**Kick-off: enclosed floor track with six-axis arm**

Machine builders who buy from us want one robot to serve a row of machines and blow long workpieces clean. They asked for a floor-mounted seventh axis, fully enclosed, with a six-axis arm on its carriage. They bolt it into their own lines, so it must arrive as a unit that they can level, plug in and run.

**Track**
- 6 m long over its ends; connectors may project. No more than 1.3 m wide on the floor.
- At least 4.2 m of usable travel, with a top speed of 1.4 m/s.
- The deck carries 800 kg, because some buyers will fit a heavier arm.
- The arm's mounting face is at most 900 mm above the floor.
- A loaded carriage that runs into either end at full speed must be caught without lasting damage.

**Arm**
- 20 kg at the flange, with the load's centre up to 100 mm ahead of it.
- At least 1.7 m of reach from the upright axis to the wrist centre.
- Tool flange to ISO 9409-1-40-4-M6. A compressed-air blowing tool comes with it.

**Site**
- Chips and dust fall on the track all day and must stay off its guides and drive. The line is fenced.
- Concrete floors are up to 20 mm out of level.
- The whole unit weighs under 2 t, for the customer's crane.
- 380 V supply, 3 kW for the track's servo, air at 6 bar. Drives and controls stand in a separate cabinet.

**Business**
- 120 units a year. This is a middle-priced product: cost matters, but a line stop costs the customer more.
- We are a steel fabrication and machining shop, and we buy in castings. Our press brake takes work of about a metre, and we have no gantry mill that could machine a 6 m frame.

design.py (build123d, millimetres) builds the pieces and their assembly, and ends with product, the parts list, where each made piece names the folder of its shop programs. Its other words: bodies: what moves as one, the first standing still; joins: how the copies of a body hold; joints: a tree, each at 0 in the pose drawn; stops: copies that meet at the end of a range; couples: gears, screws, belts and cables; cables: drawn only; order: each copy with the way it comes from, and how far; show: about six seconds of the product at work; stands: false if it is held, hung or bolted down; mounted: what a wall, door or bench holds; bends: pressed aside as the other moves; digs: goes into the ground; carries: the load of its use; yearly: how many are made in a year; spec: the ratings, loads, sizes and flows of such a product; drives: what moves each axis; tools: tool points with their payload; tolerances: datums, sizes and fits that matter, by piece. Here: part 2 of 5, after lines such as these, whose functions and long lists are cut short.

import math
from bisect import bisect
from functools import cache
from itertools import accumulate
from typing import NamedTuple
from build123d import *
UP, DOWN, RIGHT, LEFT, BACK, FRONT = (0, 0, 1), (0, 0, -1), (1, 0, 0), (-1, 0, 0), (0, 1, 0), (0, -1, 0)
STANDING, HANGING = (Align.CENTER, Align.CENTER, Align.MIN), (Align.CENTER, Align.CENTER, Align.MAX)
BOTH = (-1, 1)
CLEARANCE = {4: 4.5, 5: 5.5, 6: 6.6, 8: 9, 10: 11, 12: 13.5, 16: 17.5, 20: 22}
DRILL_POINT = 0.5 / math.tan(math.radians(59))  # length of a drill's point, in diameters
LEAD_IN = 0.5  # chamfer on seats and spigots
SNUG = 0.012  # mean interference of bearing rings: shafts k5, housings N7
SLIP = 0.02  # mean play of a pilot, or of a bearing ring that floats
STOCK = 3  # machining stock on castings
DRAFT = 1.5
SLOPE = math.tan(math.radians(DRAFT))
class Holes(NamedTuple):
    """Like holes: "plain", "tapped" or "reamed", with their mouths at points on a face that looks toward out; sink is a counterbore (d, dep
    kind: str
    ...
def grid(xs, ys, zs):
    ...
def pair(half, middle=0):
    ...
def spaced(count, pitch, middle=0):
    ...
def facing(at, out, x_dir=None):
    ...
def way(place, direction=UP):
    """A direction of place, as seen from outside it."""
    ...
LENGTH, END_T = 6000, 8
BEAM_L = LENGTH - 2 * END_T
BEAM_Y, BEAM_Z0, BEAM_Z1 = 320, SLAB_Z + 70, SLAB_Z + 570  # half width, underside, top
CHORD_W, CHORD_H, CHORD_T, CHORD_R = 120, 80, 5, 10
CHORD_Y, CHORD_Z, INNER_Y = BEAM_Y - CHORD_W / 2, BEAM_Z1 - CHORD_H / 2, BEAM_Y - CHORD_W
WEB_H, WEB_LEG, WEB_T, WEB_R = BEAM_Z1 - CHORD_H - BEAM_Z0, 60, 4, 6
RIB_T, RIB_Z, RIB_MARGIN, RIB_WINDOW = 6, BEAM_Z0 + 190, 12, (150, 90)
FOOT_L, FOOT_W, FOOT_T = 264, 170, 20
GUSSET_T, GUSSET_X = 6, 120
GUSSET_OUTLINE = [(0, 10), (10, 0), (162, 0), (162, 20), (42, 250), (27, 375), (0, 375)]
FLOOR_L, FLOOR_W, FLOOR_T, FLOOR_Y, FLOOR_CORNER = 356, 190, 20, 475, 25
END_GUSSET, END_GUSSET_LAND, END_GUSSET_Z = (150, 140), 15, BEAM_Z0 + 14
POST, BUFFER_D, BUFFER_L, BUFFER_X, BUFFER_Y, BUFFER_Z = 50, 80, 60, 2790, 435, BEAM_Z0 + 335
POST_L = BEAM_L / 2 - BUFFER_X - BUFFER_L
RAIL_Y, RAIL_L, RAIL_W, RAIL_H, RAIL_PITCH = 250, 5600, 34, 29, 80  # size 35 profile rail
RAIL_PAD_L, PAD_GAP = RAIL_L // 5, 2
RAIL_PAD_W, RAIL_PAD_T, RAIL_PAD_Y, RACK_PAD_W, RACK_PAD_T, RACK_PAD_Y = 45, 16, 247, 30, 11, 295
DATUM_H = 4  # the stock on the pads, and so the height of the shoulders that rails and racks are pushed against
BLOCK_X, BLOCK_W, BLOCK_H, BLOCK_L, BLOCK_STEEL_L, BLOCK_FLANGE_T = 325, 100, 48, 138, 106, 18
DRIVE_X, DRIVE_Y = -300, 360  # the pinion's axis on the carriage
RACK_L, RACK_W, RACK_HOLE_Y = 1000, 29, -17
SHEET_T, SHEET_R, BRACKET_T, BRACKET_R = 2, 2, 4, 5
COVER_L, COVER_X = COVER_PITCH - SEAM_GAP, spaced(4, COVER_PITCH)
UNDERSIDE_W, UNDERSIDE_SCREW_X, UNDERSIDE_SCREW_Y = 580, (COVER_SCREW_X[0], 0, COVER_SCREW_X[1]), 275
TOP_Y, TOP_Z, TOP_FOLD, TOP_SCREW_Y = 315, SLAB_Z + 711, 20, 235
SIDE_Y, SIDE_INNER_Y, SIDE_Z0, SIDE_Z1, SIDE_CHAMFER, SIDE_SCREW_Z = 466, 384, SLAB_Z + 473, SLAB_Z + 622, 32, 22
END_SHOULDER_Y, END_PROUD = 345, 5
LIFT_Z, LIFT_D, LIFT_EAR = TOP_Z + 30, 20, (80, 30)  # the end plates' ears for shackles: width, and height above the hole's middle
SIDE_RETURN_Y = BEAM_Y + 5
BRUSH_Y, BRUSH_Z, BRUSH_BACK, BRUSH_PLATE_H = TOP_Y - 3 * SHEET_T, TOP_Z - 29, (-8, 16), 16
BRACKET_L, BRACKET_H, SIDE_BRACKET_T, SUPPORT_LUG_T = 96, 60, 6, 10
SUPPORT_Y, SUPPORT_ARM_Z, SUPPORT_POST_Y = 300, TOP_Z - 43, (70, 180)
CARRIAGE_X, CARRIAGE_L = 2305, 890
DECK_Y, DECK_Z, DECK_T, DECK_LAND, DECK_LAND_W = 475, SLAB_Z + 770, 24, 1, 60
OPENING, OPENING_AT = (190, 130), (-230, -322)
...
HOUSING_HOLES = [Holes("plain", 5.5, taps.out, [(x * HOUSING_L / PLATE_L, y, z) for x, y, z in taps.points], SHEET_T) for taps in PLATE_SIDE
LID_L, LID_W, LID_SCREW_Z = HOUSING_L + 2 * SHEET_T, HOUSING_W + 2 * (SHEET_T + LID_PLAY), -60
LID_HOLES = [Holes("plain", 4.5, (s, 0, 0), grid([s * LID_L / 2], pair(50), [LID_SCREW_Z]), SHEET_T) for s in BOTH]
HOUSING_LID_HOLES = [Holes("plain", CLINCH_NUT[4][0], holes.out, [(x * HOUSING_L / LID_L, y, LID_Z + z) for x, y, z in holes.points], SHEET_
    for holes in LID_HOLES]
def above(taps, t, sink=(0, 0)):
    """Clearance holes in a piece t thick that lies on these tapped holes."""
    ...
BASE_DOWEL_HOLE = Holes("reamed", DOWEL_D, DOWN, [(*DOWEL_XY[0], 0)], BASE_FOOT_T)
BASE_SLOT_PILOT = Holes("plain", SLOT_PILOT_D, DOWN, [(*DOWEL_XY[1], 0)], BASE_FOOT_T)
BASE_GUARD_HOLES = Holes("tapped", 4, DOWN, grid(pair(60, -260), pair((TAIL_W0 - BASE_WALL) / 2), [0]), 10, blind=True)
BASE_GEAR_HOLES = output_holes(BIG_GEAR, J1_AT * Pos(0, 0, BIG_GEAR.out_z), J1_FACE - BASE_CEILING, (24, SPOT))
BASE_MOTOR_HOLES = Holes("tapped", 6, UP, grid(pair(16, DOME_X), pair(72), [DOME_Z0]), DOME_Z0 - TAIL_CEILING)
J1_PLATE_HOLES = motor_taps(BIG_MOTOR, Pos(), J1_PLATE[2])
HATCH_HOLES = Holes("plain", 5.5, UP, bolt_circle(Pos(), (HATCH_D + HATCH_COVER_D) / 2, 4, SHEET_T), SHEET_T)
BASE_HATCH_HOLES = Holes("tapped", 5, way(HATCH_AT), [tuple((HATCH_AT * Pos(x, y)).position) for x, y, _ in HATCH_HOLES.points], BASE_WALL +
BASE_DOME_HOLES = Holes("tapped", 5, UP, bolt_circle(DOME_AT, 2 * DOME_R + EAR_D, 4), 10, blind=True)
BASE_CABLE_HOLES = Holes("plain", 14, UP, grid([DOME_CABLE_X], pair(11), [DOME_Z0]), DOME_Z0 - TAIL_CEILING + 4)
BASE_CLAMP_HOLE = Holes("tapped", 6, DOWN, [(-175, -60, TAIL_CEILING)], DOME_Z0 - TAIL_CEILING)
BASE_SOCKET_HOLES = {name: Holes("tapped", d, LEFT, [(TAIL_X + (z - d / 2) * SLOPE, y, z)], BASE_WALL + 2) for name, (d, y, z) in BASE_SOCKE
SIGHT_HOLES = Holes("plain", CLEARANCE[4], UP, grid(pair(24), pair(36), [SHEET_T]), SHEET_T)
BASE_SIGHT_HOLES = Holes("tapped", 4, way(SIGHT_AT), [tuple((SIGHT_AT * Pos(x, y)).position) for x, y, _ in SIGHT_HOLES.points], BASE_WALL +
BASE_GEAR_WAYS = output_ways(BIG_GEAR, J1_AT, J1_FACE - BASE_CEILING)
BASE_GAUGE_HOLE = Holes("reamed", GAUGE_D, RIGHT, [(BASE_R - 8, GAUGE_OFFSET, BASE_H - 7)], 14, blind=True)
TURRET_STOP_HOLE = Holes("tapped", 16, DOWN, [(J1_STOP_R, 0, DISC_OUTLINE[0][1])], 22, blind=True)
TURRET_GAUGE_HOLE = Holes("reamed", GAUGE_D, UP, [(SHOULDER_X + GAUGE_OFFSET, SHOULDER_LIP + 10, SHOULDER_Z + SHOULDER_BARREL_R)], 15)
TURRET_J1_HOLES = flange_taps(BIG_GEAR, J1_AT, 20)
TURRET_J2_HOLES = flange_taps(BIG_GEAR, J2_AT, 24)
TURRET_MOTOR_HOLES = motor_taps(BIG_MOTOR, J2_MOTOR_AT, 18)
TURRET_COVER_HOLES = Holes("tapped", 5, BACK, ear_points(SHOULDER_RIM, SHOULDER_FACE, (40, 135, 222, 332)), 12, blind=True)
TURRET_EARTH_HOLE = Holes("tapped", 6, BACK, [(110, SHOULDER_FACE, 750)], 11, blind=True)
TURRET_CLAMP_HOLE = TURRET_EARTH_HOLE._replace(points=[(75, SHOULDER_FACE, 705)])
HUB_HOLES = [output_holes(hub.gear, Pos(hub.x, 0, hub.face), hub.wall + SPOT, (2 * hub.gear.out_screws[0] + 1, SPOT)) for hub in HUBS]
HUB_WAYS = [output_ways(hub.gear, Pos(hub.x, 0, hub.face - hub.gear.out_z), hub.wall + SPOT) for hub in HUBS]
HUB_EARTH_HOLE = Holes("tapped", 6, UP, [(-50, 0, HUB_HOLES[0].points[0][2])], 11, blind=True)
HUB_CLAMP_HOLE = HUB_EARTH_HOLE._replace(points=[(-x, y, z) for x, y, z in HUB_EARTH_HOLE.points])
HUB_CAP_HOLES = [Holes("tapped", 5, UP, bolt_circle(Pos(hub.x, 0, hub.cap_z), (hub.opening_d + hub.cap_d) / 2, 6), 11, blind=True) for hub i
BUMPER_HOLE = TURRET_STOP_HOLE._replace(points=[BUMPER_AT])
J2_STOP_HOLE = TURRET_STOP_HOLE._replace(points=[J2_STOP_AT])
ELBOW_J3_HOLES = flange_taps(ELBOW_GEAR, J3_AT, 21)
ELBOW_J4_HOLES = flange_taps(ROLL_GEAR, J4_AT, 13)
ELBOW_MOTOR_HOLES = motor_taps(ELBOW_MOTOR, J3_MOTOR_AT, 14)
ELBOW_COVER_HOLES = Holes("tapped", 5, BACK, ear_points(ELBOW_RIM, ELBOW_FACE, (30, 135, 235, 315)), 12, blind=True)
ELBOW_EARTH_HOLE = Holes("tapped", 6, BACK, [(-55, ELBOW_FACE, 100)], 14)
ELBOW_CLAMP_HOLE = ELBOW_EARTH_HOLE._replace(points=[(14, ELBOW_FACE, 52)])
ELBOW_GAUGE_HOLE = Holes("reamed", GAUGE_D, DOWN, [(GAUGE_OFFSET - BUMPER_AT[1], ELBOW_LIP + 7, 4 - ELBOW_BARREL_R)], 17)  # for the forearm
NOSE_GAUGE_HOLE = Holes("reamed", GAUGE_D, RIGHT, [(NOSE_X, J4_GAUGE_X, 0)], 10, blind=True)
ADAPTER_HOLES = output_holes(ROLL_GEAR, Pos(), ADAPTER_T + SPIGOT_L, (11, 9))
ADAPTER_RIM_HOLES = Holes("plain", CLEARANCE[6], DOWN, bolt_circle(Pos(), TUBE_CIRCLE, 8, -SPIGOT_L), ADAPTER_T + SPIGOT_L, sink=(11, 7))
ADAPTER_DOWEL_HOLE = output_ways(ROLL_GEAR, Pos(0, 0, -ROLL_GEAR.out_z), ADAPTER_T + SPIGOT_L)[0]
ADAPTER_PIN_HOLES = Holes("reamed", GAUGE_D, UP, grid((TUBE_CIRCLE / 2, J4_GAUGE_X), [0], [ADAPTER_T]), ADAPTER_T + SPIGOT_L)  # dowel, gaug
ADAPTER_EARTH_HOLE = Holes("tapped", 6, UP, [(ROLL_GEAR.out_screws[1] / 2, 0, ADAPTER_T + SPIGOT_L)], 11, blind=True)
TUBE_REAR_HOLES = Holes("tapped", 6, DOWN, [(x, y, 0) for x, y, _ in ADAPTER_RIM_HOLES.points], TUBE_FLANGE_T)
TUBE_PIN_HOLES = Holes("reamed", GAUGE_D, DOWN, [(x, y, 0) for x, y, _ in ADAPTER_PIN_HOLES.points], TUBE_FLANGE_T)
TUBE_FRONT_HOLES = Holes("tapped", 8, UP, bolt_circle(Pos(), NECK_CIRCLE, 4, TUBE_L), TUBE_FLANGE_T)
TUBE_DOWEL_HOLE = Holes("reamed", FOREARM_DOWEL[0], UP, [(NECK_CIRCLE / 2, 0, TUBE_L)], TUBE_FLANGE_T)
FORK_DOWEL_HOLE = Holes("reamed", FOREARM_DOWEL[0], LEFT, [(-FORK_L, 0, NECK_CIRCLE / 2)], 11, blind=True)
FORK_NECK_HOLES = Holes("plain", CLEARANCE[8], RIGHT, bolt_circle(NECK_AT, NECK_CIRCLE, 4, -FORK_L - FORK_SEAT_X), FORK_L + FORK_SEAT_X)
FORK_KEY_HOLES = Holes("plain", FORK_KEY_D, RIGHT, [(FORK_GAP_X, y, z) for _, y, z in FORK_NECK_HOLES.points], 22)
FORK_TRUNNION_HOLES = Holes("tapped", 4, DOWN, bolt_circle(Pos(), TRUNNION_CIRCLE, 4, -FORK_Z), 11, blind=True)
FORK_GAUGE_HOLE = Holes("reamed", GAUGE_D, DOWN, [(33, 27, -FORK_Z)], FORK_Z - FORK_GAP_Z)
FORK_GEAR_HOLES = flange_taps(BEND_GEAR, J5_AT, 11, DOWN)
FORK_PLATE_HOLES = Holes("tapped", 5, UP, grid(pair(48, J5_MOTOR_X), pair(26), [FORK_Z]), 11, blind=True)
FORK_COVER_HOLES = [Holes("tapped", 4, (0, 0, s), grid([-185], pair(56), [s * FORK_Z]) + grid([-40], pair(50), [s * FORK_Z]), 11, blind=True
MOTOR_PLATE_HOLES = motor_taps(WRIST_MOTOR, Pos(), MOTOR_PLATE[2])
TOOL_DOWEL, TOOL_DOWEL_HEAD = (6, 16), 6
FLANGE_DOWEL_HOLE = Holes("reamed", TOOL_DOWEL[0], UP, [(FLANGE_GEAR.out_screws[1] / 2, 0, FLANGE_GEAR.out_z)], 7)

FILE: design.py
HOLDER_DOWEL_HOLE = Holes("reamed", TOOL_DOWEL[0] - DIAMOND_STEP, UP, [(FLANGE_DOWEL_HOLE.points[0][0], 0, HOLDER_T + HOLDER_PLUG)], HOLDER_T + HOLDER_PLUG)
LANCE_HOSE_HOLE = Holes("plain", 15, LEFT, [(-LANCE / 2, 0, GUN_Z)], LANCE_WALL)
HOLDER_PLUG_W = LANCE - 2 * LANCE_WALL - 0.4
HOLDER_TAPS = [Holes("tapped", 5, (0, s, 0), [(0, s * HOLDER_PLUG_W / 2, HOLDER_T + HOLDER_PLUG / 2)], 12, blind=True) for s in BOTH]
LANCE_HOLES = [Holes("plain", 5.5, (0, s, 0), [(0, s * LANCE / 2, HOLDER_PLUG / 2)], LANCE_WALL) for s in BOTH]
LANCE_GUN_HOLES = Holes("plain", 6.6, RIGHT, grid([LANCE_WALL - LANCE / 2], pair(14), [GUN_Z]), LANCE_WALL)
LANCE_KEY_HOLES = Holes("plain", 11, RIGHT, [(LANCE / 2, y, z) for _, y, z in LANCE_GUN_HOLES.points], LANCE_WALL)
GUN_HOLES = Holes("tapped", 6, DOWN, [(0, y, 0) for _, y, _ in LANCE_GUN_HOLES.points], 14, blind=True)
GUN_PORT = Holes("tapped", AIR_PORT, DOWN, [(0, 0, 0)], 10, blind=True)


# ======== Features that many pieces share
def drill(*groups):
    """Cuts groups of holes in the part that is being built."""
    for holes in groups:
        with Locations(*[facing(point, holes.out) for point in holes.points]):
            if holes.sink[0]:
                Cylinder(holes.sink[0] / 2, holes.sink[1], align=HANGING, mode=Mode.SUBTRACT)
            Cylinder(holes.d / 2, holes.depth, align=HANGING, mode=Mode.SUBTRACT)
            if holes.blind:
                d, floor = holes.drill_d, holes.depth + holes.run_out
                add(turned([(0, 0), (d / 2, 0), (d / 2, -floor), (0, -floor - DRILL_POINT * d)]), mode=Mode.SUBTRACT)


def bore(at, out, d, depth, lead_in=LEAD_IN):
    """Cuts a flat-bottomed seat with a lead-in."""
    with Locations(facing(at, out)):
        Cylinder(d / 2, depth, align=HANGING, mode=Mode.SUBTRACT)
        if lead_in:
            Cone(d / 2, d / 2 + lead_in, lead_in, align=HANGING, mode=Mode.SUBTRACT)


def dowel_slot(pilot, depth):
    """Opens a pilot hole into the slot for the seat's second dowel."""
    with BuildSketch(Plane(pilot.points[0], x_dir=BACK, z_dir=pilot.out)) as sketch:
        SlotOverall(DOWEL_SLOT_L, DOWEL_D)
    extrude(sketch.sketch, -depth, mode=Mode.SUBTRACT)


def face_off(at, out, d, depth=2 * STOCK):
    """Takes the stock off a round face of a casting."""
    with Locations(facing(at, out)):
        Cylinder(d / 2, depth, align=STANDING, mode=Mode.SUBTRACT)


def inside_corners(part, edges):
    """Those of the edges that lie in a hollow corner."""
    found = []
    for edge in edges:
        normals = [face.normal_at(edge @ 0.5) for face in part.faces() if any(edge.is_same(other) for other in face.edges())]
        if len(normals) == 2 and normals[0].dot(normals[1]) < 0.98 and part.is_inside(edge @ 0.5 + (normals[0] - normals[1]).normalized() / 2):
            found.append(edge)
    return found


def outline(points, plane=Plane.XY):
    """A sketch through corners (u, v) or (u, v, radius)."""
    turn = sum(a[0] * b[1] - b[0] * a[1] for a, b in zip(points, [*points[1:], points[0]]))
    with BuildSketch(plane) as sketch:
        Polygon(*[p[:2] for p in points[::1 if turn > 0 else -1]], align=None)
        for u, v, radius in (p for p in points if len(p) == 3):
            fillet(sketch.vertices().sort_by_distance((u, v, 0))[0], radius)
    return sketch.sketch


def turned(points):
    """A solid of revolution about z through corners (r, z) or (r, z, radius)."""
    with BuildPart() as part:
        revolve(outline(points, Plane.XZ).faces(), Axis.Z)
    return part.part


def symmetric(half):
    return [*half, *[(-p[0], *p[1:]) for p in reversed(half)]]


def folded(points, t, r, plane):
    """The section of a bent sheet: points lie on one face, the metal lies to their left, r is the inside radius."""
    corners = [Vector(p) for p in points]
    normals = [Vector(a.Y - b.Y, b.X - a.X).normalized() for a, b in zip(corners, corners[1:])]
    near, far = [], []
    for corner, m, n in zip(corners, [normals[0], *normals], [*normals, normals[-1]]):
        other, turn = corner + (m + n) * (t / (1 + m.dot(n))), round(m.cross(n).Z, 6)
        near.append((corner.X, corner.Y, r + t * (turn > 0))[:3 if turn else 2])
        far.append((other.X, other.Y, r + t * (turn < 0))[:3 if turn else 2])
    return outline(near + far[::-1], plane)


def spigot(d, z, play=SPIGOT_PLAY):
    """The corners of a pilot that stands on a face at z."""
    r = (d - play) / 2
    return [(r, z), (r, z + SPIGOT_L - LEAD_IN), (r - LEAD_IN, z + SPIGOT_L)]


def keyway(d, z0, z1, mode):
    """A parallel key on a shaft of diameter d, or its way in a hub (DIN 6885)."""
    width, proud = {14: (5, 2), 19: (6, 2.5), 22: (6, 2.5), 32: (10, 3)}[d]
    with Locations((d / 2, 0, z0)):
        Box(2 * proud + 0.4 * (mode == Mode.SUBTRACT), width, z1 - z0, align=STANDING, mode=mode)


ALONG_Y = Plane((0, 0, 0), x_dir=BACK, z_dir=RIGHT)  # for rows (y, z0, z1, x0, x1)
PARTED_Y = Plane((0, 0, 0), x_dir=RIGHT, z_dir=BACK)  # for rows (x, -z, z, y0, y1)


def section(x, y0, y1, z0, z1, n, mid, slope=0):
    """The outline across X at x, widest at height mid; n is 2 for an ellipse and 6 for nearly a square."""
    y, half, edges = (y0 + y1) / 2, (y1 - y0) / 2, []
    for high in (z1 - mid, z0 - mid):
        lean = min(slope * abs(high), 0.6 * half)
        turns = [k * math.pi / 400 for k in range(401)]
        rise = [abs(math.sin(t)) ** (2 / n) if 0 < k < 400 else 0 for k, t in enumerate(turns)]
        fine = [Vector(x, y + (half - lean * r) * math.copysign(abs(math.cos(t)) ** (2 / n), math.cos(t)), mid + high * r) for t, r in zip(turns, rise)]
        run = [0, *accumulate((b - a).length for a, b in zip(fine, fine[1:]))]
        spots = [(bisect(run, s := run[-1] * k / 12) - 1, s) for k in range(1, 12)]
        points = [fine[0], *(fine[i] + (fine[i + 1] - fine[i]) * ((s - run[i]) / (run[i + 1] - run[i])) for i, s in spots), fine[-1]]
        ways = [Vector(0, -lean, sign * high).normalized() * (run[-1] / 12) for sign in (1, -1)]
        edges.append(Edge.make_spline(points, ways, parameters=list(range(13)), scale=False))
    return Wire(edges)


def rounded(row, depth):
    """Rows that close an end over depth, as a barrel about z."""
    x, y0, y1, z0, z1, n, mid = row
    y, rows = (y0 + y1) / 2, []
    for f in (0.12, 0.2, 0.3, 0.4, 0.5, 0.6, 0.7, 0.8, 0.87, 0.93, 0.97, 0.99, 1):
        fz = 1 - (1 - f) ** 4 * 1.3
        rows.append((x + depth * (1 - math.sqrt(1 - f * f)), y + (y0 - y) * f, y + (y1 - y) * f, mid + (z0 - mid) * fz, mid + (z1 - mid) * fz, n, mid))
    return rows


def even(rows):
    """Rows at even steps, on curves that pass through the given ones and never overshoot them."""
    steps = [math.hypot(b[0] - a[0], max(abs(v - u) for u, v in zip(a[1:5], b[1:5]))) for a, b in zip(rows, rows[1:])]
    rates = [[(v - u) / h for u, v in zip(a, b)] for a, b, h in zip(rows, rows[1:], steps)]
    slopes = [rates[0], *([2 * p * q / (p + q) if p * q > 0 else 0 for p, q in zip(a, b)] for a, b in zip(rates, rates[1:])), rates[-1]]
    out, count = [], min(max(round(sum(steps) / 15), 20), 40)
    for i in range(count):
        s, k = i * sum(steps) / (count - 1), 0
        while k < len(steps) - 1 and s > steps[k]:
            s, k = s - steps[k], k + 1
        t, h = s / steps[k], steps[k]
        out.append([(1 + 2 * t) * (1 - t) ** 2 * a + t * (1 - t) ** 2 * h * p + t * t * (3 - 2 * t) * b + t * t * (t - 1) * h * q
            for a, b, p, q in zip(rows[k], rows[k + 1], slopes[k], slopes[k + 1])])
    return out


def body(rows, wall=0, start=None, end=None, draft=DRAFT, at=Plane.XY):
    """A smooth solid along X through rows (x, y0, y1, z0, z1, n, mid); with wall, the room inside it. start and end are the radii of closed ends."""
    rows = [(*r[:6], r[6] if len(r) > 6 else (r[3] + r[4]) / 2) for r in rows]
    if wall:
        near = zip([rows[0], *rows], rows, [*rows[1:], rows[-1]])
        rows = [(r[0], *(r[i] + wall * math.hypot(1, (b[i] - a[i]) / (b[0] - a[0])) * (1 if i % 2 else -1) for i in range(1, 5)), *r[5:]) for a, r, b in near]
    for sign, radius in ((1, start), (-1, end)):
        first, *rest = rows[::sign]
        first = (first[0] + sign * (wall if radius else -bool(wall)), *first[1:])
        rows = ((rounded(first, sign * (radius - wall)) if radius else [first]) + rest)[::sign]
    rows = even(rows)
    steep = [min(math.hypot(1, max(abs(b[1] - a[1]), abs(b[2] - a[2])) / (b[0] - a[0])), 4) for a, b in zip([rows[0], *rows], [*rows[1:], rows[-1]])]
    return Solid.make_loft([at * section(*r, math.tan(math.radians(draft)) * s) for r, s in zip(rows, steep)])


def dish(rim, levels):
    """A drum along y with the outline of a cover's rim; levels are (y, inset)."""
    z0, z1, x0, x1, n, mid = rim
    return Solid.make_loft([ALONG_Y * section(y, z0 + i, z1 - i, x0 + i, x1 - i, n, mid) for y, i in levels], ruled=True)


def drafted_block(levels):
    """A block with round corners through levels (z, x0, x1, width, corner radius)."""
    with BuildPart() as part:
        for z, x0, x1, width, radius in levels:
            with BuildSketch(Plane.XY.offset(z)), Locations(((x0 + x1) / 2, 0)):
                RectangleRounded(x1 - x0, width, radius)
        loft(ruled=True)
    return part.part


# ======== The welded beam
def beam_chord(*holes):
    with BuildPart() as part:
        with BuildSketch(Plane.YZ):
            RectangleRounded(CHORD_W, CHORD_H, CHORD_R)
            RectangleRounded(CHORD_W - 2 * CHORD_T, CHORD_H - 2 * CHORD_T, CHORD_R - CHORD_T, mode=Mode.SUBTRACT)
        extrude(amount=BEAM_L / 2, both=True)
        drill(*holes)
    return part.part


def make_front_chord():
    return beam_chord(CHORD_SWITCH_HOLES)


def make_rear_chord():
    return beam_chord(CHORD_VENT)


def channel(width, leg, t, r, *holes):
    """Roll-formed, being longer than the brake"""
    with BuildPart() as part:
        extrude(folded(symmetric([(-width / 2, leg), (-width / 2, 0)]), t, r, Plane.YZ), BEAM_L / 2, both=True)
        drill(*holes)
    return part.part


def make_beam_web():
    return channel(WEB_H, WEB_LEG, WEB_T, WEB_R, WEB_UNDERSIDE_HOLES)


def make_chain_tray():
    return channel(TRAY_W, TRAY_H, TRAY_T, SHEET_R, TRAY_HOLES)


def rib_edge():
    """The corners of a rib where it lies in a web and under its chord."""
    side, low, high, ledge = BEAM_Y - WEB_T, BEAM_Z0 + WEB_T + 1, BEAM_Z0 + WEB_H - WEB_T - 1, BEAM_Y - WEB_LEG - 2
    return [(side - RIB_MARGIN, low), (side, low + RIB_MARGIN), (side, high - RIB_MARGIN), (side - RIB_MARGIN, high), (ledge, high, 2),
        (ledge, BEAM_Z0 + WEB_H)]


def make_cross_rib():
    """Ties both sides at each foot; its middle is cut down for the cable chain."""
    low, top, throat = rib_edge()[0][1], BEAM_Z1 - RIB_MARGIN, INNER_Y - RIB_MARGIN
    with BuildPart() as part:
        extrude(outline(symmetric([*rib_edge(), (INNER_Y, BEAM_Z0 + WEB_H, 4), (INNER_Y, top), (throat, top), (throat, RIB_Z, 6)])), RIB_T)
        with BuildSketch(), Locations(*[(y, (low + RIB_Z) / 2) for y in spaced(3, 185)]):
            SlotOverall(*RIB_WINDOW)
        extrude(amount=RIB_T, mode=Mode.SUBTRACT)
        drill(RIB_CLAMP_HOLES)
    return part.part


def make_stop_rib():
    """Backs the web where a stop post bears on it"""
    edge = INNER_Y + RIB_MARGIN
    with BuildPart() as part:
        extrude(outline([*rib_edge(), (edge, BEAM_Z0 + WEB_H), (edge, BUFFER_Z - POST), (BEAM_Y - WEB_LEG, rib_edge()[0][1])]), RIB_T / 2, both=True)
    return part.part


def drilled_block(size, *holes):
    with BuildPart() as part:
        Box(*size, align=STANDING)
        drill(*holes)
    return part.part


def pad(length, width, t, datum_y, *holes):
    """A flat bar. Its seat is sunk once the beam is welded, stress relieved and straightened to 1.5 mm; what stands beside it is the shoulder.
    For want of a gantry mill, the pads come in lengths that are milled one by one, and then ground in one clamping"""
    with BuildPart() as part:
        Box(length - PAD_GAP, width, t + DATUM_H, align=STANDING)
        with Locations((0, datum_y, t)):
            Box(length, width, DATUM_H, align=(Align.CENTER, Align.MIN, Align.MIN), mode=Mode.SUBTRACT)
        drill(*holes)
    return part.part


def make_rail_pad():
    return pad(RAIL_PAD_L, RAIL_PAD_W, RAIL_PAD_T, RAIL_DATUM_Y, RAIL_PAD_HOLES)


def make_rack_pad():
    return pad(RACK_L, RACK_PAD_W, RACK_PAD_T, RACK_DATUM_Y, RACK_PAD_HOLES, RACK_PAD_DOWEL_HOLES)


def make_stop_post():
    return drilled_block((POST, POST, POST_L), POST_HOLE)


def make_stop_web():
    """Ties a stop post to the beam"""
    with BuildPart() as part:
        Box(POST_L, BUFFER_Y - POST / 2 - BEAM_Y, RIB_T, align=(Align.MIN, Align.MIN, Align.CENTER))
    return part.part


def make_foot_plate():
    with BuildPart() as part:
        extrude(outline(symmetric([(FOOT_L / 2, 0), (FOOT_L / 2, FOOT_W, 6)])), FOOT_T)
        drill(FOOT_HOLES, LEVEL_HOLE)
    return part.part


def make_foot_gusset():
    with BuildPart() as part:
        extrude(outline(GUSSET_OUTLINE), GUSSET_T / 2, both=True)
    return part.part


def make_floor_plate():
    with BuildPart() as part:
        Box(FLOOR_L, FLOOR_W, FLOOR_T, align=STANDING)
        chamfer(part.edges().filter_by(Axis.Z), FLOOR_CORNER)
        drill(STUD_HOLES, ANCHOR_HOLES)
    return part.part


def end_plate(*holes):
    """Rises in an ear over each chord, by which the unit is lifted."""
    top, tip, (inner, outer) = TOP_Z + END_PROUD, LIFT_Z + LIFT_EAR[1], pair(LIFT_EAR[0] / 2, CHORD_Y)
    half = [(SIDE_Y, BEAM_Z0, 4), (SIDE_Y, SIDE_Z1, 10), (END_SHOULDER_Y, top, 10), (outer, top, 10), (outer, tip, 25), (inner, tip, 25), (inner, top, 10)]
    with BuildPart() as part:
        extrude(outline(symmetric(half)), END_T)
        drill(LIFT_HOLES, *holes)
    return part.part


def make_end_plate():
    return end_plate(END_CLAMP_HOLES)


def make_inlet_end_plate():
    with BuildPart() as part:
        add(end_plate(INLET_HOLES, INLET_HOSE_HOLE, EARTH_HOLE))
        with BuildSketch(), Locations(*[(CHAIN_Y, z) for z in INLET_Z.values()]):
            RectangleRounded(*INLET, 4)
        extrude(amount=END_T, mode=Mode.SUBTRACT)
    return part.part


def make_end_gusset():
    length, width = END_GUSSET
    with BuildPart() as part:
        extrude(outline([(0, 10), (10, 0), (length, 0), (length, END_GUSSET_LAND), (END_GUSSET_LAND, width), (0, width)]), GUSSET_T / 2, both=True)
    return part.part


# ======== Covers: roll-formed, being longer than the brake
def make_top_cover():
    with BuildPart() as part:
        extrude(folded(symmetric([(TOP_Y, -TOP_FOLD), (TOP_Y, 0)]), SHEET_T, SHEET_R, Plane.YZ), COVER_L / 2, both=True)
        drill(TOP_COVER_HOLES)
    return part.part


def make_side_cover():
    low, top = SIDE_Z0 - CHORD_Z, SIDE_Z1 - CHORD_Z  # the lower edge returns to the beam, and keeps fingers from the rack
    with BuildPart() as part:
        extrude(folded([(SIDE_RETURN_Y - SIDE_Y, low), (0, low), (0, top - SIDE_CHAMFER), (-SIDE_CHAMFER, top), (SIDE_INNER_Y - SIDE_Y, top)], SHEET_T, SHEET_R,
            Plane.YZ), COVER_L / 2, both=True)
        drill(SIDE_COVER_HOLES)
    return part.part


def make_underside_sheet():
    """A flat sheet that closes the beam from below; liquid drains through the gaps between the sheets."""
    with BuildPart() as part:
        Box(COVER_L, UNDERSIDE_W, SHEET_T, align=HANGING)
        drill(UNDERSIDE_HOLES)
    return part.part


def make_side_bracket():
    half, reach = BRACKET_L / 2, SIDE_Y - SHEET_T - BEAM_Y - SIDE_BRACKET_T
    with BuildPart() as part:
        extrude(folded([(-half, 0), (-half, reach), (half, reach)], SIDE_BRACKET_T, SIDE_BRACKET_T + 1, Plane.XY), BRACKET_H / 2, both=True)
        drill(BRACKET_COVER_HOLES)
    return part.part


def make_support_lug():
    return drilled_block((BRACKET_L, BRACKET_H, SUPPORT_LUG_T), SUPPORT_LUG_HOLES)


def make_cover_support():
    """A T that is screwed to a lug on the rear chord, inside the saddles' path, and reaches over them; its end tabs carry the brushes."""
    (web, end), bend, heel = pair(BRACKET_L / 2), BRACKET_T + BRACKET_R, INNER_Y - 6
    top, arm, foot, (y0, y1) = TOP_Z - SHEET_T - CHORD_Z, SUPPORT_ARM_Z - CHORD_Z, BRACKET_H / 2, SUPPORT_POST_Y
    tee = [(heel, -foot), (heel, foot), (y1, foot, 5), (y1, arm, 5), (SUPPORT_Y, arm, 5), (SUPPORT_Y, top - bend), (-SUPPORT_Y, top - bend),
        (-SUPPORT_Y, arm, 5), (-20, arm, 20), (y0, -foot, 20)]
    with BuildPart() as part:
        extrude(outline(tee, Plane.YZ.offset(web)), BRACKET_T)
        extrude(folded([(end, top), (web, top), (web, top - 2 * bend)], BRACKET_T, BRACKET_R, Plane.XZ), SUPPORT_Y, both=True)
        tabs = symmetric([(BRUSH_Y, BRUSH_Z + BRUSH_BACK[0] - CHORD_Z), (BRUSH_Y, top)])
        extrude(folded(tabs, BRACKET_T, BRACKET_R, Plane.YZ), end - 3 * BRACKET_T, both=True)
        drill(SUPPORT_TOP_HOLES, SUPPORT_FOOT_HOLES, *SUPPORT_BRUSH_HOLES)
    return part.part


def make_brush_plate():
    """Clamps the hanging brushes' backs against a cover support's tab."""
    with BuildPart() as part:
        with BuildSketch():
            RectangleRounded(BRACKET_L, BRUSH_PLATE_H, SHEET_R)
        extrude(amount=SHEET_T)
        drill(BRUSH_PLATE_HOLES)
    return part.part


# ======== Carriage
def saddle(*holes, relief=0):
    """Lies on two guide blocks, with a shoulder for their sides, and reaches out through the slot between the covers."""
    end = BLOCK_X + RISER_L / 2
    with BuildPart() as part:
        extrude(outline(symmetric([(SADDLE_GAP_X, SADDLE_BRIDGE_Y, 20), (SADDLE_GAP_X, SADDLE_Y, 10), (end, SADDLE_Y, 10), (end, DECK_Y - 1, 4)])), SADDLE_T)
        with Locations((0, RAIL_Y + BLOCK_W / 2 + relief, 0)):
            Box(CARRIAGE_L, RAIL_Y, SADDLE_STEP, align=(Align.CENTER, Align.MAX, Align.MIN), mode=Mode.SUBTRACT)
        drill(SADDLE_BLOCK_HOLES, SADDLE_RISER_HOLES, SADDLE_DOWEL_HOLES, *holes)
    return part.part


def make_cable_saddle():
    return saddle(SADDLE_CHAIN_HOLES, *SADDLE_FLAG_HOLES, SADDLE_EARTH_HOLE, relief=SADDLE_RELIEF)


def make_drive_saddle():
    with BuildPart() as part:
        add(saddle(SADDLE_FELT_HOLE))
        with Locations((DRIVE_X, DRIVE_Y + DRIVE_SLIDE, SADDLE_T)):
            Hole(SADDLE_WAY_D / 2)
    return part.part


def make_riser():
    return drilled_block((RISER_L, RISER_W, RISER_H), RISER_HOLES, RISER_DOWEL_HOLE)

def make_deck():
    with BuildPart() as part:
        with BuildSketch():
            Rectangle(CARRIAGE_L, 2 * DECK_Y)
            with Locations(OPENING_AT):
                RectangleRounded(*OPENING, 50, mode=Mode.SUBTRACT)
            with Locations((DRIVE_X, DRIVE_Y + DRIVE_SLIDE / 2)):
                Circle(DECK_WAY_D / 2, mode=Mode.SUBTRACT)
            with Locations((ARM_CABLE_X, 0)):
                Circle(ARM_CABLE_D / 2, mode=Mode.SUBTRACT)
            with Locations(*GROMMET_XY):
                Circle(GROMMET_D / 2, mode=Mode.SUBTRACT)
        extrude(amount=-DECK_T)
        with Locations(*grid([0], pair(DECK_Y - DECK_LAND_W / 2), [-DECK_T])):
            Box(CARRIAGE_L, DECK_LAND_W, DECK_LAND, align=STANDING, mode=Mode.SUBTRACT)  # milled lands for the risers
        drill(DECK_HOLES, *DECK_EDGE_HOLES, DECK_ARM_HOLES, DECK_DOWEL_HOLES, DECK_DRIVE_HOLES, DECK_SMALL_HOLES, DECK_CLAMP_HOLES,
            DECK_RISER_DOWEL_HOLES, *DECK_SIDE_DOWEL_HOLES)
    return part.part


def make_side_plate():
    with BuildPart() as part:
        extrude(outline(symmetric([(CARRIAGE_L / 2, -SIDE_PLATE_H, 5), (CARRIAGE_L / 2, 0, 2)])), SIDE_PLATE_T)
        drill(SIDE_PLATE_HOLES, SIDE_DOWEL_HOLES)
    return part.part


def make_striker():
    with BuildPart() as part:
        extrude(outline([(0, 0), (STRIKER, 0), (STRIKER, STRIKER_T), (STRIKER_T, STRIKER_T), (STRIKER_T, STRIKER), (0, STRIKER)]), STRIKER_H / 2, both=True)
    return part.part


def make_striker_rib():
    """Runs from striker to striker behind a side plate"""
    end, leg = CARRIAGE_L / 2 - STRIKER_T, CARRIAGE_L / 2 - STRIKER - 1
    with BuildPart() as part:
        extrude(outline(symmetric([(leg, 0), (leg, -STRIKER_T), (end - STRIKER_T, -STRIKER_T), (end, -2 * STRIKER_T), (end, -STRIKER_H)])),
            RIB_T / 2, both=True)
    return part.part


def make_seat_plate():
    with BuildPart() as part:
        with BuildSketch():
            RectangleRounded(SEAT_L, SEAT_W, 20)
            Circle(BASE_R - 40, mode=Mode.SUBTRACT)
        extrude(amount=SEAT_T)
        drill(SEAT_HOLES, SEAT_DOWEL_HOLE)
        dowel_slot(SEAT_SLOT_PILOT, SEAT_T)
    return part.part


def make_chain_bracket():
    with BuildPart() as part:
        extrude(folded([(0, SADDLE_T / 2), (0, CHAIN_BRACKET_Z), (SADDLE_Y + CHAIN_Y + CHAIN_W / 2, CHAIN_BRACKET_Z)], BRACKET_T, BRACKET_R, Plane.YZ),
            CHAIN_END_L / 2, both=True)
        drill(CHAIN_BRACKET_HOLES, CHAIN_HEAD_HOLES)
    return part.part


def saddle_angle(z, length, t, r, *holes):
    low = z - SADDLE_Z - SADDLE_T / 2
    with BuildPart() as part:
        extrude(folded([(0, SADDLE_T / 2), (0, low), (length, low)], t, r, Plane.XZ), FLAG_W / 2, both=True)
        drill(*holes)
    return part.part


def make_switch_flag():
    """Long enough to cover a slow-down switch all the way into the buffers."""
    return saddle_angle(FLAG_Z, FLAG_L, BRACKET_T, BRACKET_R, FLAG_HOLES)


def make_cable_shelf():
    """Carries the clamp that leads the cables through the front brush."""
    return saddle_angle(SHELF_Z, SHELF_L, SHELF_T, SHELF_T + 1, SHELF_HOLES, SHELF_CLAMP_HOLES)


# ======== Track drive
def make_reducer_plate():
    """Its sides touch the housing only in the middle, where the sheet can give."""
    x, y, land = PLATE_L / 2, PLATE_W / 2, PLATE_LAND / 2
    with BuildPart() as part:
        extrude(outline(symmetric([(x - 1, -y), (x, -land), (x, land), (x - 1, y)])), PLATE_T)
        bore((0, 0, PLATE_T), UP, PLANETARY_PILOT, PLATE_RECESS)
        bore((0, 0, 0), DOWN, QUILL_PILOT, PLATE_T)
        drill(PLATE_HOLES, PLATE_QUILL_HOLES, PLATE_CLAMP_HOLES, PLATE_PULL_HOLE, *PLATE_SIDE_HOLES)
    return part.part


def make_adjusting_block():
    return drilled_block(ADJUSTER, ADJUSTER_HOLES, ADJUSTER_SCREW_HOLE)


JOURNAL_R = (JOURNAL_D + SNUG) / 2
SHAFT_PROFILE = [(JOURNAL_R - 1, 0), (JOURNAL_R, 1), (JOURNAL_R, JOURNAL_L), (COLLAR[0] / 2, JOURNAL_L), (COLLAR[0] / 2, JOURNAL_L + COLLAR[1]),
    (SHAFT_D / 2, SHAFT_L - COUPLING_L / 2 - 10), (SHAFT_D / 2, SHAFT_L - 1), (SHAFT_D / 2 - 1, SHAFT_L)]


def make_pinion_shaft():
    """Turned from bar that is bought quenched and tempered; the peak tooth force, 44 mm below the bearing, bends it with 66 MPa."""
    with BuildPart() as part:
        add(turned([(0, 0), *SHAFT_PROFILE, (0, SHAFT_L)]))
        with BuildSketch(Plane.YZ.offset(KEY_FLOOR)), Locations((0, KEY_Z)):
            SlotOverall(*KEY[:2], rotation=90)
        extrude(amount=KEY[2], mode=Mode.SUBTRACT)
    return part.part


QUILL_SEAT_Z = (QUILL_LIP[1] - QUILL_L, BEARING_Z + SUPPORT_BEARING[2] + BEARING_FLOAT - DECK_Z)
QUILL_INSIDE = [  # from the spigot downward
    (QUILL_BORE / 2 + LEAD_IN, SPIGOT_L), (QUILL_BORE / 2, SPIGOT_L - LEAD_IN), (QUILL_BORE / 2, QUILL_SEAT_Z[1] + 2),
    *[((SUPPORT_BEARING[1] + SLIP) / 2, z) for z in QUILL_SEAT_Z[::-1]], (QUILL_LIP[0] / 2, QUILL_SEAT_Z[0])]


def make_bearing_housing():
    """A quill, piloted in the reducer's plate; it goes over the tightened coupling, and the bearing's outer ring floats in it."""
    r, (flange_d, flange_t) = QUILL_D / 2, QUILL_FLANGE
    with BuildPart() as part:
        add(turned([(QUILL_LIP[0] / 2, -QUILL_L), (r, -QUILL_L), (r, -flange_t), (flange_d / 2, -flange_t), (flange_d / 2, 0),
            *spigot(QUILL_PILOT, 0, SLIP), *QUILL_INSIDE]))
        drill(BEARING_HOUSING_HOLES)
    return part.part


def make_drive_housing():
    """The left and front walls."""
    x, y = HOUSING_L / 2, HOUSING_W / 2
    with BuildPart() as part:
        extrude(folded([(-x, y), (-x, -y), (x, -y)], SHEET_T, SHEET_R, Plane.XY), HOUSING_H)
        with BuildSketch(Plane.XZ):
            SlotCenterToCenter(PLATE_T, 14, rotation=90)  # passes the adjusting screw
        extrude(amount=y, mode=Mode.SUBTRACT)
        bore((-x, 0, SOCKET_Z), LEFT, SOCKET_WAY_D, SHEET_T, 0)
        drill(HOUSING_HOLES[0], HOUSING_LID_HOLES[0])
    return part.part


def make_housing_back():
    """The right and rear walls."""
    x, y = HOUSING_L / 2, HOUSING_W / 2
    with BuildPart() as part:
        extrude(folded([(x, SHEET_T - y), (x, y), (SHEET_T - x, y)], SHEET_T, SHEET_R, Plane.XY), HOUSING_H)
        with BuildSketch(Plane.XZ), Locations(*grid([0], pair(70, HOUSING_H / 2), [0])), GridLocations(0, 16, 1, 6):
            SlotOverall(120, 6)  # vents
        extrude(amount=-y, mode=Mode.SUBTRACT)
        drill(HOUSING_HOLES[1], HOUSING_LID_HOLES[1])
    return part.part


def make_housing_lid():
    """Its corners are open, so that its skirts spring over the housing."""
    bend, relief = SHEET_T + SHEET_R, SHEET_T
    with BuildPart() as part:
        extrude(folded(symmetric([(LID_L / 2, -LID_H), (LID_L / 2, 0)]), SHEET_T, SHEET_R, Plane.XZ), LID_W / 2 - bend - relief, both=True)
        extrude(folded(symmetric([(LID_W / 2, -LID_H), (LID_W / 2, 0)]), SHEET_T, SHEET_R, Plane.YZ), LID_L / 2 - bend - relief, both=True)
        drill(*LID_HOLES)
    return part.part


# ======== Arm: each casting is its skin (with stock) less its cored room, then machined
@cache
def base_skin():
    (foot_l, foot_w), (pad_l, pad_w, pad_h) = BASE_FOOT, BASE_PAD
    tail_top, top = DOME_Z0 + STOCK, BASE_H + STOCK
    with BuildPart() as part:
        add(drafted_block([(-STOCK, *pair(pad_l / 2), pad_w, 10), (pad_h, *pair(pad_l / 2 - pad_h * SLOPE), pad_w - 2 * pad_h * SLOPE, 10)]))
        fillet(part.edges().group_by(Axis.Z)[-1], 6)
        add(turned([(0, -STOCK), (BASE_R, -STOCK), (BASE_R - top * SLOPE, top), (0, top)]))
        add(drafted_block([(-STOCK, TAIL_X, 0, TAIL_W0, TAIL_R), (tail_top, TAIL_X + (tail_top + STOCK) * SLOPE, 0, TAIL_W1, TAIL_R)]))
        add(drafted_block([(-STOCK, *pair(foot_l / 2), foot_w, 26), (BASE_FOOT_T, *pair(foot_l / 2 - 1), foot_w - 2, 25)]))
        with Locations((DOME_X + DOME_R, 0, DOME_Z0 - 2)):
            step = Box(-DOME_X, TAIL_W0, 2 * STOCK, align=(Align.MIN, Align.CENTER, Align.MIN), mode=Mode.PRIVATE)
        add(step - turned([(0, -STOCK), (BASE_R, -STOCK), (BASE_R - top * SLOPE, top), (0, top)]), mode=Mode.SUBTRACT)  # leaves the motor seat as a pad
        fillet(inside_corners(part.part, part.edges()), 4)
        lug = (-J1_STOP_R - 18, -BASE_R / 2)  # J1's stop
        add(drafted_block([(DOME_Z0 - 10, lug[0] - 2, lug[1], STOP_LUG_W + 4, 6), (BASE_H - STOP_COLLAR[1], *lug, STOP_LUG_W, 5)]))
    return part.part


@cache
def base_room():
    r, wall = BASE_R - BASE_WALL, BASE_WALL
    with BuildPart() as part:
        add(drafted_block([(-STOCK, TAIL_X + wall, 0, TAIL_W0 - 2 * wall, TAIL_R - wall),
            (TAIL_CEILING, TAIL_X + wall + (TAIL_CEILING + STOCK) * SLOPE, 0, TAIL_W1 - 16, TAIL_R - wall)]))
        fillet(part.edges().group_by(Axis.Z)[-1], 4)
        add(turned([(0, -STOCK), (r, -STOCK), (r - BASE_CEILING * SLOPE, BASE_CEILING, 12), (0, BASE_CEILING)]))
        for place, d in ((HATCH_AT, HATCH_D), (SIGHT_AT, SIGHT_D)):
            add(place * Cylinder(d / 2, 3 * wall, mode=Mode.PRIVATE) & base_skin())
    return part.part


def make_arm_base():
    with BuildPart() as part:
        add(base_skin())
        add(base_room(), mode=Mode.SUBTRACT)
        split(bisect_by=Plane.XY)
        face_off((0, 0, BASE_H), UP, 2 * BASE_R)
        with Locations((DOME_X + DOME_R + 1, 0, DOME_Z0)):
            Box(TAIL_W0, TAIL_W0, 2 * STOCK, align=(Align.MAX, Align.CENTER, Align.MIN), mode=Mode.SUBTRACT)
        bore((0, 0, BASE_H), UP, BIG_GEAR.out_d, BASE_H - J1_FACE)
        bore((0, 0, J1_FACE), UP, BIG_GEAR.bore, J1_FACE - BASE_CEILING)
        bore((-J1_INPUT, 0, J1_FACE), UP, INPUT_WAY_D, J1_FACE - BASE_CEILING)
        bore(DOME_AT.position, UP, BIG_MOTOR.pilot, DOME_Z0 - TAIL_CEILING)
        drill(BASE_HOLES, BASE_DOWEL_HOLE, BASE_SLOT_PILOT, BASE_GUARD_HOLES, BASE_GEAR_HOLES, *BASE_GEAR_WAYS, BASE_MOTOR_HOLES, BASE_DOME_HOLES,
            BASE_CABLE_HOLES, *BASE_SOCKET_HOLES.values(), BASE_HATCH_HOLES, BASE_SIGHT_HOLES, BASE_CLAMP_HOLE, BASE_GAUGE_HOLE)
        dowel_slot(BASE_SLOT_PILOT, BASE_SLOT_DEPTH)
    return part.part


def make_j1_motor_plate():
    """Slides in its slots to tension the J1 belt"""
    with BuildPart() as part:
        with BuildSketch():
            Rectangle(*J1_PLATE[:2])
            Circle(J1_PLATE_R, mode=Mode.INTERSECT)
            Circle(BIG_MOTOR.pilot / 2 + 0.25, mode=Mode.SUBTRACT)
            with Locations(*[(x - DOME_X, y) for x, y, _ in BASE_MOTOR_HOLES.points]):
                SlotCenterToCenter(BELT_TAKE_UP, BASE_MOTOR_HOLES.d + 1.5, mode=Mode.SUBTRACT)
        extrude(amount=J1_PLATE[2])
        drill(J1_PLATE_HOLES)
    return part.part


def make_hatch_cover():
    """The J1 belt is changed through this hatch"""
    with BuildPart() as part:
        Cylinder(HATCH_COVER_D / 2, SHEET_T, align=STANDING)
        drill(HATCH_HOLES)
    return part.part


def make_sight_cover():
    """The J1 belt's tension is checked through this window."""
    with BuildPart() as part:
        with BuildSketch():
            RectangleRounded(*SIGHT_COVER, 6)
        extrude(amount=SHEET_T)
        drill(SIGHT_HOLES)
    return part.part


def make_belt_guard():
    """Closes the base's tail where it overhangs the seat plate"""
    front, half = -SEAT_L / 2 - 1, TAIL_W0 / 2
    with BuildPart() as part:
        extrude(outline([(front, -half, 2), (front, half, 2), (TAIL_X, half, TAIL_R), (TAIL_X, -half, TAIL_R)]), -SHEET_T)
        drill(above(BASE_GUARD_HOLES, SHEET_T))
    return part.part


def cover_lugs(taps):
    """Bosses on a casting's rim for its cover's screws."""
    for x, y, z in taps.points:
        with Locations(facing((x, 0, z), BACK)):
            add(turned([(0, -22), (11, -22, 6), (14, 0), (12.5, y + STOCK), (0, y + STOCK)]))


def barrel(r, lip):
    """The drum that shrouds a reducer's flange, about z from the parting outward."""
    return turned([(0, 20), (r, 20), (r + (lip + 20) * SLOPE, -lip, 3), (0, -lip)])


def reducer_room(gear, lip, seat_t):
    """What the core leaves free round a reducer, with stock on its seat and pilot."""
    r, pilot = gear.flange_d / 2 + 3, gear.body_d / 2 - STOCK
    return turned([(0, -seat_t - 1), (pilot, -seat_t - 1), (pilot, STOCK), (r, STOCK), (r + lip * SLOPE, lip), (0, lip)])


def drafted_rib(corners, radius, levels):
    """A web across the turret's parting; levels are (y, inset)."""
    with BuildPart() as part:
        for y, inset in levels:
            with BuildSketch(Plane.XZ.offset(-y)) as sketch:
                Polygon(*corners, align=None)
                offset(amount=-inset, kind=Kind.INTERSECTION)
                fillet(sketch.vertices(), radius)
        loft(ruled=True)
    return part.part


@cache
def turret_skin():
    (r, z), shoulder, edge, *crown = DISC_OUTLINE
    with BuildPart() as part:
        add(turned([(0, z - STOCK - 8), (r - 1, z - STOCK), (*shoulder, 20), (*edge, 14), *crown]))
        add(drafted_rib(PEDESTAL_OUTLINE, 8, [(31, 3), (0, 1), (-30, 3), (-40, 12)]))
        add(drafted_rib(BUTTRESS_OUTLINE, 8, [(31, 4), (0, 1), (-44, 6), (BUTTRESS_Y, 30)]))
        add(drafted_rib(STOP_LUG_OUTLINE, 2, [(18, 1), (0, 0.2), (-18, 1)]))
        add(dish(SHOULDER_RIM, [(SHOULDER_FACE + STOCK, 0), (0, -2), (-30, 0), (-39, 3), (-44, 8)]))
        with Locations(facing((SHOULDER_X, 0, SHOULDER_Z), FRONT)):
            add(barrel(SHOULDER_BARREL_R, SHOULDER_LIP))
        for s, limit in zip(BOTH, J2_RANGE):  # J2's stops
            with Locations(facing((SHOULDER_X, 0, SHOULDER_Z), FRONT, UP) * Rot(0, 0, J2_STOP_ANGLE - limit - s * STOP_LUG_ANGLE)):
                root, tip = SHOULDER_BARREL_R - 20, J2_STOP_R + 18
                add(drafted_block([(0, root, tip + 2, STOP_LUG_W + 4, 6), (J2_STOP_AT[2] - STOP_COLLAR[1] - 2, root, tip, STOP_LUG_W, 5)]))
        cover_lugs(TURRET_COVER_HOLES)
    return part.part


@cache
def turret_room():
    low, seat, r = DISC_OUTLINE[0][1] - 15, J1_AT.position.Z, BIG_GEAR.body_d / 2
    ceiling = seat + BIG_GEAR.body_l + 4
    with BuildPart() as part:
        add(turned([(0, low), (SKIRT_R, low), (SKIRT_R, seat - STOCK), (r - STOCK, seat - STOCK), (r - STOCK, seat + 16), (r + 3, seat + 22),
            (r + 3, ceiling, 3), (0, ceiling)]))
        add(dish(SHOULDER_RIM, [(17, 10), (-25, 10)]))
        with Locations((0, -4, 0)):
            add(drafted_block([(ceiling - 5, -35, 35, 40, 12), (600, -22, 90, 40, 12)]))  # the harness rises here
        with Locations(J2_AT):
            add(reducer_room(BIG_GEAR, SHOULDER_SEAT - SHOULDER_LIP, 20))
    return part.part


def make_turret():
    with BuildPart() as part:
        add(turret_skin())
        add(turret_room(), mode=Mode.SUBTRACT)
        split(bisect_by=Plane.XY.offset(DISC_OUTLINE[0][1]))
        with Locations((SHOULDER_X, SHOULDER_FACE, DISC_OUTLINE[-1][1] + 5)):
            Box(500, 2 * STOCK, 500, align=(Align.CENTER, Align.MIN, Align.MIN), mode=Mode.SUBTRACT)
        for place in (J1_AT, J2_AT):
            face_off(place.position, way(place), BIG_GEAR.flange_d + 3)
            bore(place.position, way(place), BIG_GEAR.body_d, 22)
        bore(J2_MOTOR_AT.position, BACK, BIG_MOTOR.pilot, 19)
        bore((SHOULDER_X, SHOULDER_FACE, SHOULDER_Z), BACK, BIG_GEAR.bore, 19)
        bore(SHOULDER_WINDOW, BACK, SHOULDER_WINDOW_D, 19)
        drill(TURRET_J1_HOLES, TURRET_J2_HOLES, TURRET_MOTOR_HOLES, TURRET_COVER_HOLES, TURRET_EARTH_HOLE, TURRET_CLAMP_HOLE, TURRET_STOP_HOLE,
            TURRET_GAUGE_HOLE)
    return part.part


def lower_arm_body(wall=0):
    rows = [(x, -half, half, z0, z1, 4, LOWER_ARM_MID) for x, half, z0, z1 in LOWER_ARM_ROWS]
    return body(rows, wall, LOWER_ARM_ROWS[0][1], LOWER_ARM_ROWS[-1][1])


@cache
def lower_arm_skin():
    with BuildPart() as part:
        add(lower_arm_body())
        for hub in HUBS:
            r, low, high = hub.cap_d / 2, hub.face - PILOT_DEPTH - STOCK, hub.cap_z + STOCK
            with Locations((hub.x, 0, 0)):
                add(turned([(0, low), (r, low), (r + 4, LOWER_ARM_MID), (r, high), (0, high)]))
        for at, d, _ in STOP_BOSSES:
            with Locations(at):
                add(turned([(0, -STOCK), (d / 2, -STOCK), (d / 2 + 2, 24), (0, 24)]))
    return part.part


@cache
def lower_arm_room():
    shoulder = HUBS[0]
    boss_r, boss_z = shoulder.cap_d / 2 - 4, shoulder.face + shoulder.wall + SPOT
    with BuildPart() as part:
        add(lower_arm_body(LOWER_ARM_WALL))
        for hub in HUBS:
            with Locations((hub.x, 0, hub.face + hub.wall + SPOT)):
                Cylinder(hub.cap_d / 2 - 4, 50, align=HANGING, mode=Mode.SUBTRACT)
            with Locations((hub.x, 0, hub.cap_z - 24)):
                Cylinder(hub.cap_d / 2, 50, align=STANDING, mode=Mode.SUBTRACT)
            with Locations((hub.x, 0, hub.cap_z + STOCK)):
                Cylinder(hub.opening_d / 2, 30, align=HANGING)
        add(turned([(0, 0), (HAUNCH_R, 0), (HAUNCH_R, HAUNCH_Z), (boss_r, boss_z), (0, boss_z)]), mode=Mode.SUBTRACT)
        for at, d, depth in STOP_BOSSES:
            with Locations(at):
                Cylinder(d / 2 - 3, depth, align=STANDING, mode=Mode.SUBTRACT)
    return part.part


def make_lower_arm():
    with BuildPart() as part:
        add(lower_arm_skin())
        add(lower_arm_room(), mode=Mode.SUBTRACT)
        for hub in HUBS:
            face_off((hub.x, 0, hub.cap_z), UP, hub.cap_d + 4)
            face_off((hub.x, 0, hub.face - PILOT_DEPTH), DOWN, hub.cap_d + 4)
            bore((hub.x, 0, hub.face - PILOT_DEPTH), DOWN, hub.gear.out_d, PILOT_DEPTH)
            bore((hub.x, 0, hub.face), DOWN, hub.gear.bore, hub.wall + SPOT)
        for at, d, _ in STOP_BOSSES:
            face_off(at, DOWN, d + 4)
        drill(*HUB_HOLES, *HUB_WAYS[0], *HUB_WAYS[1], *HUB_CAP_HOLES, BUMPER_HOLE, J2_STOP_HOLE, HUB_EARTH_HOLE, HUB_CLAMP_HOLE)
    return part.part


@cache
def elbow_skin():
    with BuildPart() as part:
        add(dish(ELBOW_RIM, [(ELBOW_FACE + STOCK, 0), (0, -1), (-26, 1), (-35, 4), (-40, 10)]))
        add(body(NOSE_ROWS, at=PARTED_Y))
        with Locations(facing((0, 0, 0), FRONT)):
            add(barrel(ELBOW_BARREL_R, ELBOW_LIP))
        with Locations(*J3_LUGS):  # J3's stops
            root = ELBOW_BARREL_R - 8
            add(drafted_block([(0, root, J3_LUG_R + 2, STOP_LUG_W + 4, 6), (J3_LUG_H, root, J3_LUG_R, STOP_LUG_W, 5)]))
        cover_lugs(ELBOW_COVER_HOLES)
    return part.part


@cache
def elbow_room():
    with BuildPart() as part:
        add(dish(ELBOW_RIM, [(4, 9), (-29, 11)]))
        add(body(NOSE_ROOM_ROWS, draft=0, at=PARTED_Y))
        with Locations(J4_AT * Pos(0, 0, STOCK)):
            Cylinder(ROLL_GEAR.body_d / 2 - STOCK, 30, align=HANGING)
        with Locations(J3_AT):
            add(reducer_room(ELBOW_GEAR, ELBOW_SEAT - ELBOW_LIP, 18))
        with BuildSketch(Plane.XZ), Locations((ELBOW_HATCH_X, 0)):
            RectangleRounded(*ELBOW_HATCH, 28)
        extrude(amount=-ELBOW_FACE - STOCK)
    return part.part

def make_elbow_housing():
    with BuildPart() as part:
        add(elbow_skin())
        add(elbow_room(), mode=Mode.SUBTRACT)
        with Locations((ELBOW_RIM[3] + 4, ELBOW_FACE, 0)):
            Box(500, 2 * STOCK, 500, align=(Align.MAX, Align.MIN, Align.CENTER), mode=Mode.SUBTRACT)
        face_off(J3_AT.position, FRONT, ELBOW_GEAR.flange_d + 3)
        face_off(J4_AT.position, RIGHT, 2 * NOSE_R + 10)
        bore(J3_AT.position, FRONT, ELBOW_GEAR.body_d, ELBOW_GEAR.body_l + 1)
        bore(J4_AT.position, RIGHT, ROLL_GEAR.body_d, 20)
        bore(J3_MOTOR_AT.position, BACK, ELBOW_MOTOR.pilot, 15)
        bore((0, ELBOW_FACE, 0), BACK, ELBOW_GEAR.bore, 15)
        bore(ELBOW_WINDOW, BACK, WINDOW_D, 15)
        drill(ELBOW_J3_HOLES, ELBOW_J4_HOLES, ELBOW_MOTOR_HOLES, ELBOW_COVER_HOLES, ELBOW_EARTH_HOLE, ELBOW_CLAMP_HOLE, ELBOW_GAUGE_HOLE,
            NOSE_GAUGE_HOLE)
    return part.part


def make_forearm_flange():
    r, top = ROLL_GEAR.flange_d / 2, ADAPTER_T + SPIGOT_L
    with BuildPart() as part:
        add(turned([(0, -SPIGOT_L), (r, -SPIGOT_L), (r, ADAPTER_T), *spigot(REAR_SPIGOT_D, ADAPTER_T), (0, top)]))
        bore((0, 0, -SPIGOT_L), DOWN, ROLL_GEAR.out_d, SPIGOT_L)
        bore((0, 0, top), UP, WINDOW_D, top, 0)
        drill(ADAPTER_HOLES, ADAPTER_RIM_HOLES, ADAPTER_DOWEL_HOLE, ADAPTER_PIN_HOLES, ADAPTER_EARTH_HOLE)
    return part.part


def make_forearm():
    rear, front, neck = ROLL_GEAR.flange_d / 2, NECK_D / 2, TUBE_L - TUBE_FLANGE_T
    waist = [(TUBE_D0 / 2, TUBE_FLANGE_T, TUBE_FILLET), (TUBE_D1 / 2, neck, TUBE_FILLET)]
    with BuildPart() as part:
        add(turned([(TUBE_BORE / 2, 0), (rear, 0), (rear, TUBE_FLANGE_T), *waist, (front, neck), (front, TUBE_L), *spigot(FRONT_SPIGOT_D, TUBE_L),
            (TUBE_BORE / 2, TUBE_L + SPIGOT_L)]))
        chamfer([edge for edge in part.edges().filter_by(GeomType.CIRCLE) if edge.radius > front - LEAD_IN], LEAD_IN)  # the flanges' rims
        bore((0, 0, 0), DOWN, REAR_SPIGOT_D, SPIGOT_L + 1)
        drill(TUBE_REAR_HOLES, TUBE_PIN_HOLES, TUBE_FRONT_HOLES, TUBE_DOWEL_HOLE)
    return part.part


def fork_outline(z, inset):
    """The side of the wrist fork: round about J5, and widening to its heel."""
    r, heel_x, heel_y = FORK_R - inset, FORK_HEEL_X + inset, FORK_HEEL_Y - inset
    touch = math.atan2(heel_y, heel_x) - math.acos(r / math.hypot(heel_x, heel_y))
    x, y = r * math.cos(touch), r * math.sin(touch)
    with BuildSketch(Plane.XY.offset(z)) as sketch:
        with BuildLine():
            Polyline((x, y), (heel_x, heel_y), (heel_x, -heel_y), (x, -y))
            ThreePointArc((x, -y), (r, 0), (x, y))
        make_face()
        fillet(sketch.vertices().group_by(Axis.X)[0], FORK_HEEL_R - inset)
    return sketch.sketch


@cache
def fork_skin():
    with BuildPart() as part:
        loft([fork_outline(-FORK_Z - STOCK, 2), fork_outline(0, 0), fork_outline(FORK_Z + STOCK, 2)], ruled=True)
        with Locations(NECK_AT):
            add(turned([(0, STOCK + 2), (NECK_D / 2, STOCK - 1), (NECK_D / 2, -50), (0, -50)]))
    return part.part


@cache
def fork_room():
    with BuildPart() as part:
        with BuildSketch(), Locations((J5_MOTOR_X, 0)):
            RectangleRounded(*MOTOR_POCKET, 10)
        extrude(amount=FORK_Z + STOCK, both=True)
        with Locations(facing((J5_MOTOR_X, 0, 0), LEFT)):
            Cylinder(FORK_BORE / 2, FORK_L + J5_MOTOR_X + 2 * STOCK, align=STANDING)
    return part.part


@cache
def fork_gap():
    with BuildPart() as part:
        extrude(outline([(FORK_GAP_X, -FORK_GAP_Z, 4), (2 * FORK_R, -FORK_GAP_Z), (2 * FORK_R, FORK_GAP_Z), (FORK_GAP_X, FORK_GAP_Z, 4)], Plane.XZ),
            2 * FORK_R, both=True)
    return part.part


def make_wrist_fork():
    with BuildPart() as part:
        add(fork_skin())
        add([fork_room(), fork_gap()], mode=Mode.SUBTRACT)
        for s in BOTH:
            face_off((0, 0, s * FORK_Z), (0, 0, s), 2 * FORK_L)
        face_off(NECK_AT.position, LEFT, NECK_D + 4)
        bore(NECK_AT.position, LEFT, FRONT_SPIGOT_D, SPIGOT_L + 1)
        bore((0, 0, FORK_Z), UP, BEND_GEAR.nose_d, FORK_Z - FORK_GAP_Z)
        bore((0, 0, -FORK_Z), DOWN, TRUNNION_D, FORK_Z - FORK_GAP_Z)
        for s in BOTH:
            with BuildSketch(Plane.XY.offset(s * FORK_Z)), Locations((FORK_SEAT_X + FORK_SEAT[1] / 2, 0)):
                SlotCenterToCenter(*FORK_SEAT[:2], rotation=90)
            extrude(amount=-s * FORK_SEAT[2], mode=Mode.SUBTRACT)
        drill(FORK_NECK_HOLES, FORK_KEY_HOLES, FORK_DOWEL_HOLE, FORK_GEAR_HOLES, FORK_PLATE_HOLES, *FORK_COVER_HOLES, FORK_TRUNNION_HOLES, FORK_GAUGE_HOLE)
    return part.part


def make_motor_plate():
    """Slides in its slots to tension the J5 belt."""
    with BuildPart() as part:
        with BuildSketch():
            RectangleRounded(*MOTOR_PLATE[:2], 5)
            Circle(WRIST_MOTOR.pilot / 2 + 0.25, mode=Mode.SUBTRACT)
            with Locations(*[(x - J5_MOTOR_X, y) for x, y, _ in FORK_PLATE_HOLES.points]):
                SlotCenterToCenter(BELT_TAKE_UP, CLEARANCE[5], mode=Mode.SUBTRACT)
        extrude(amount=MOTOR_PLATE[2])
        drill(MOTOR_PLATE_HOLES)
    return part.part
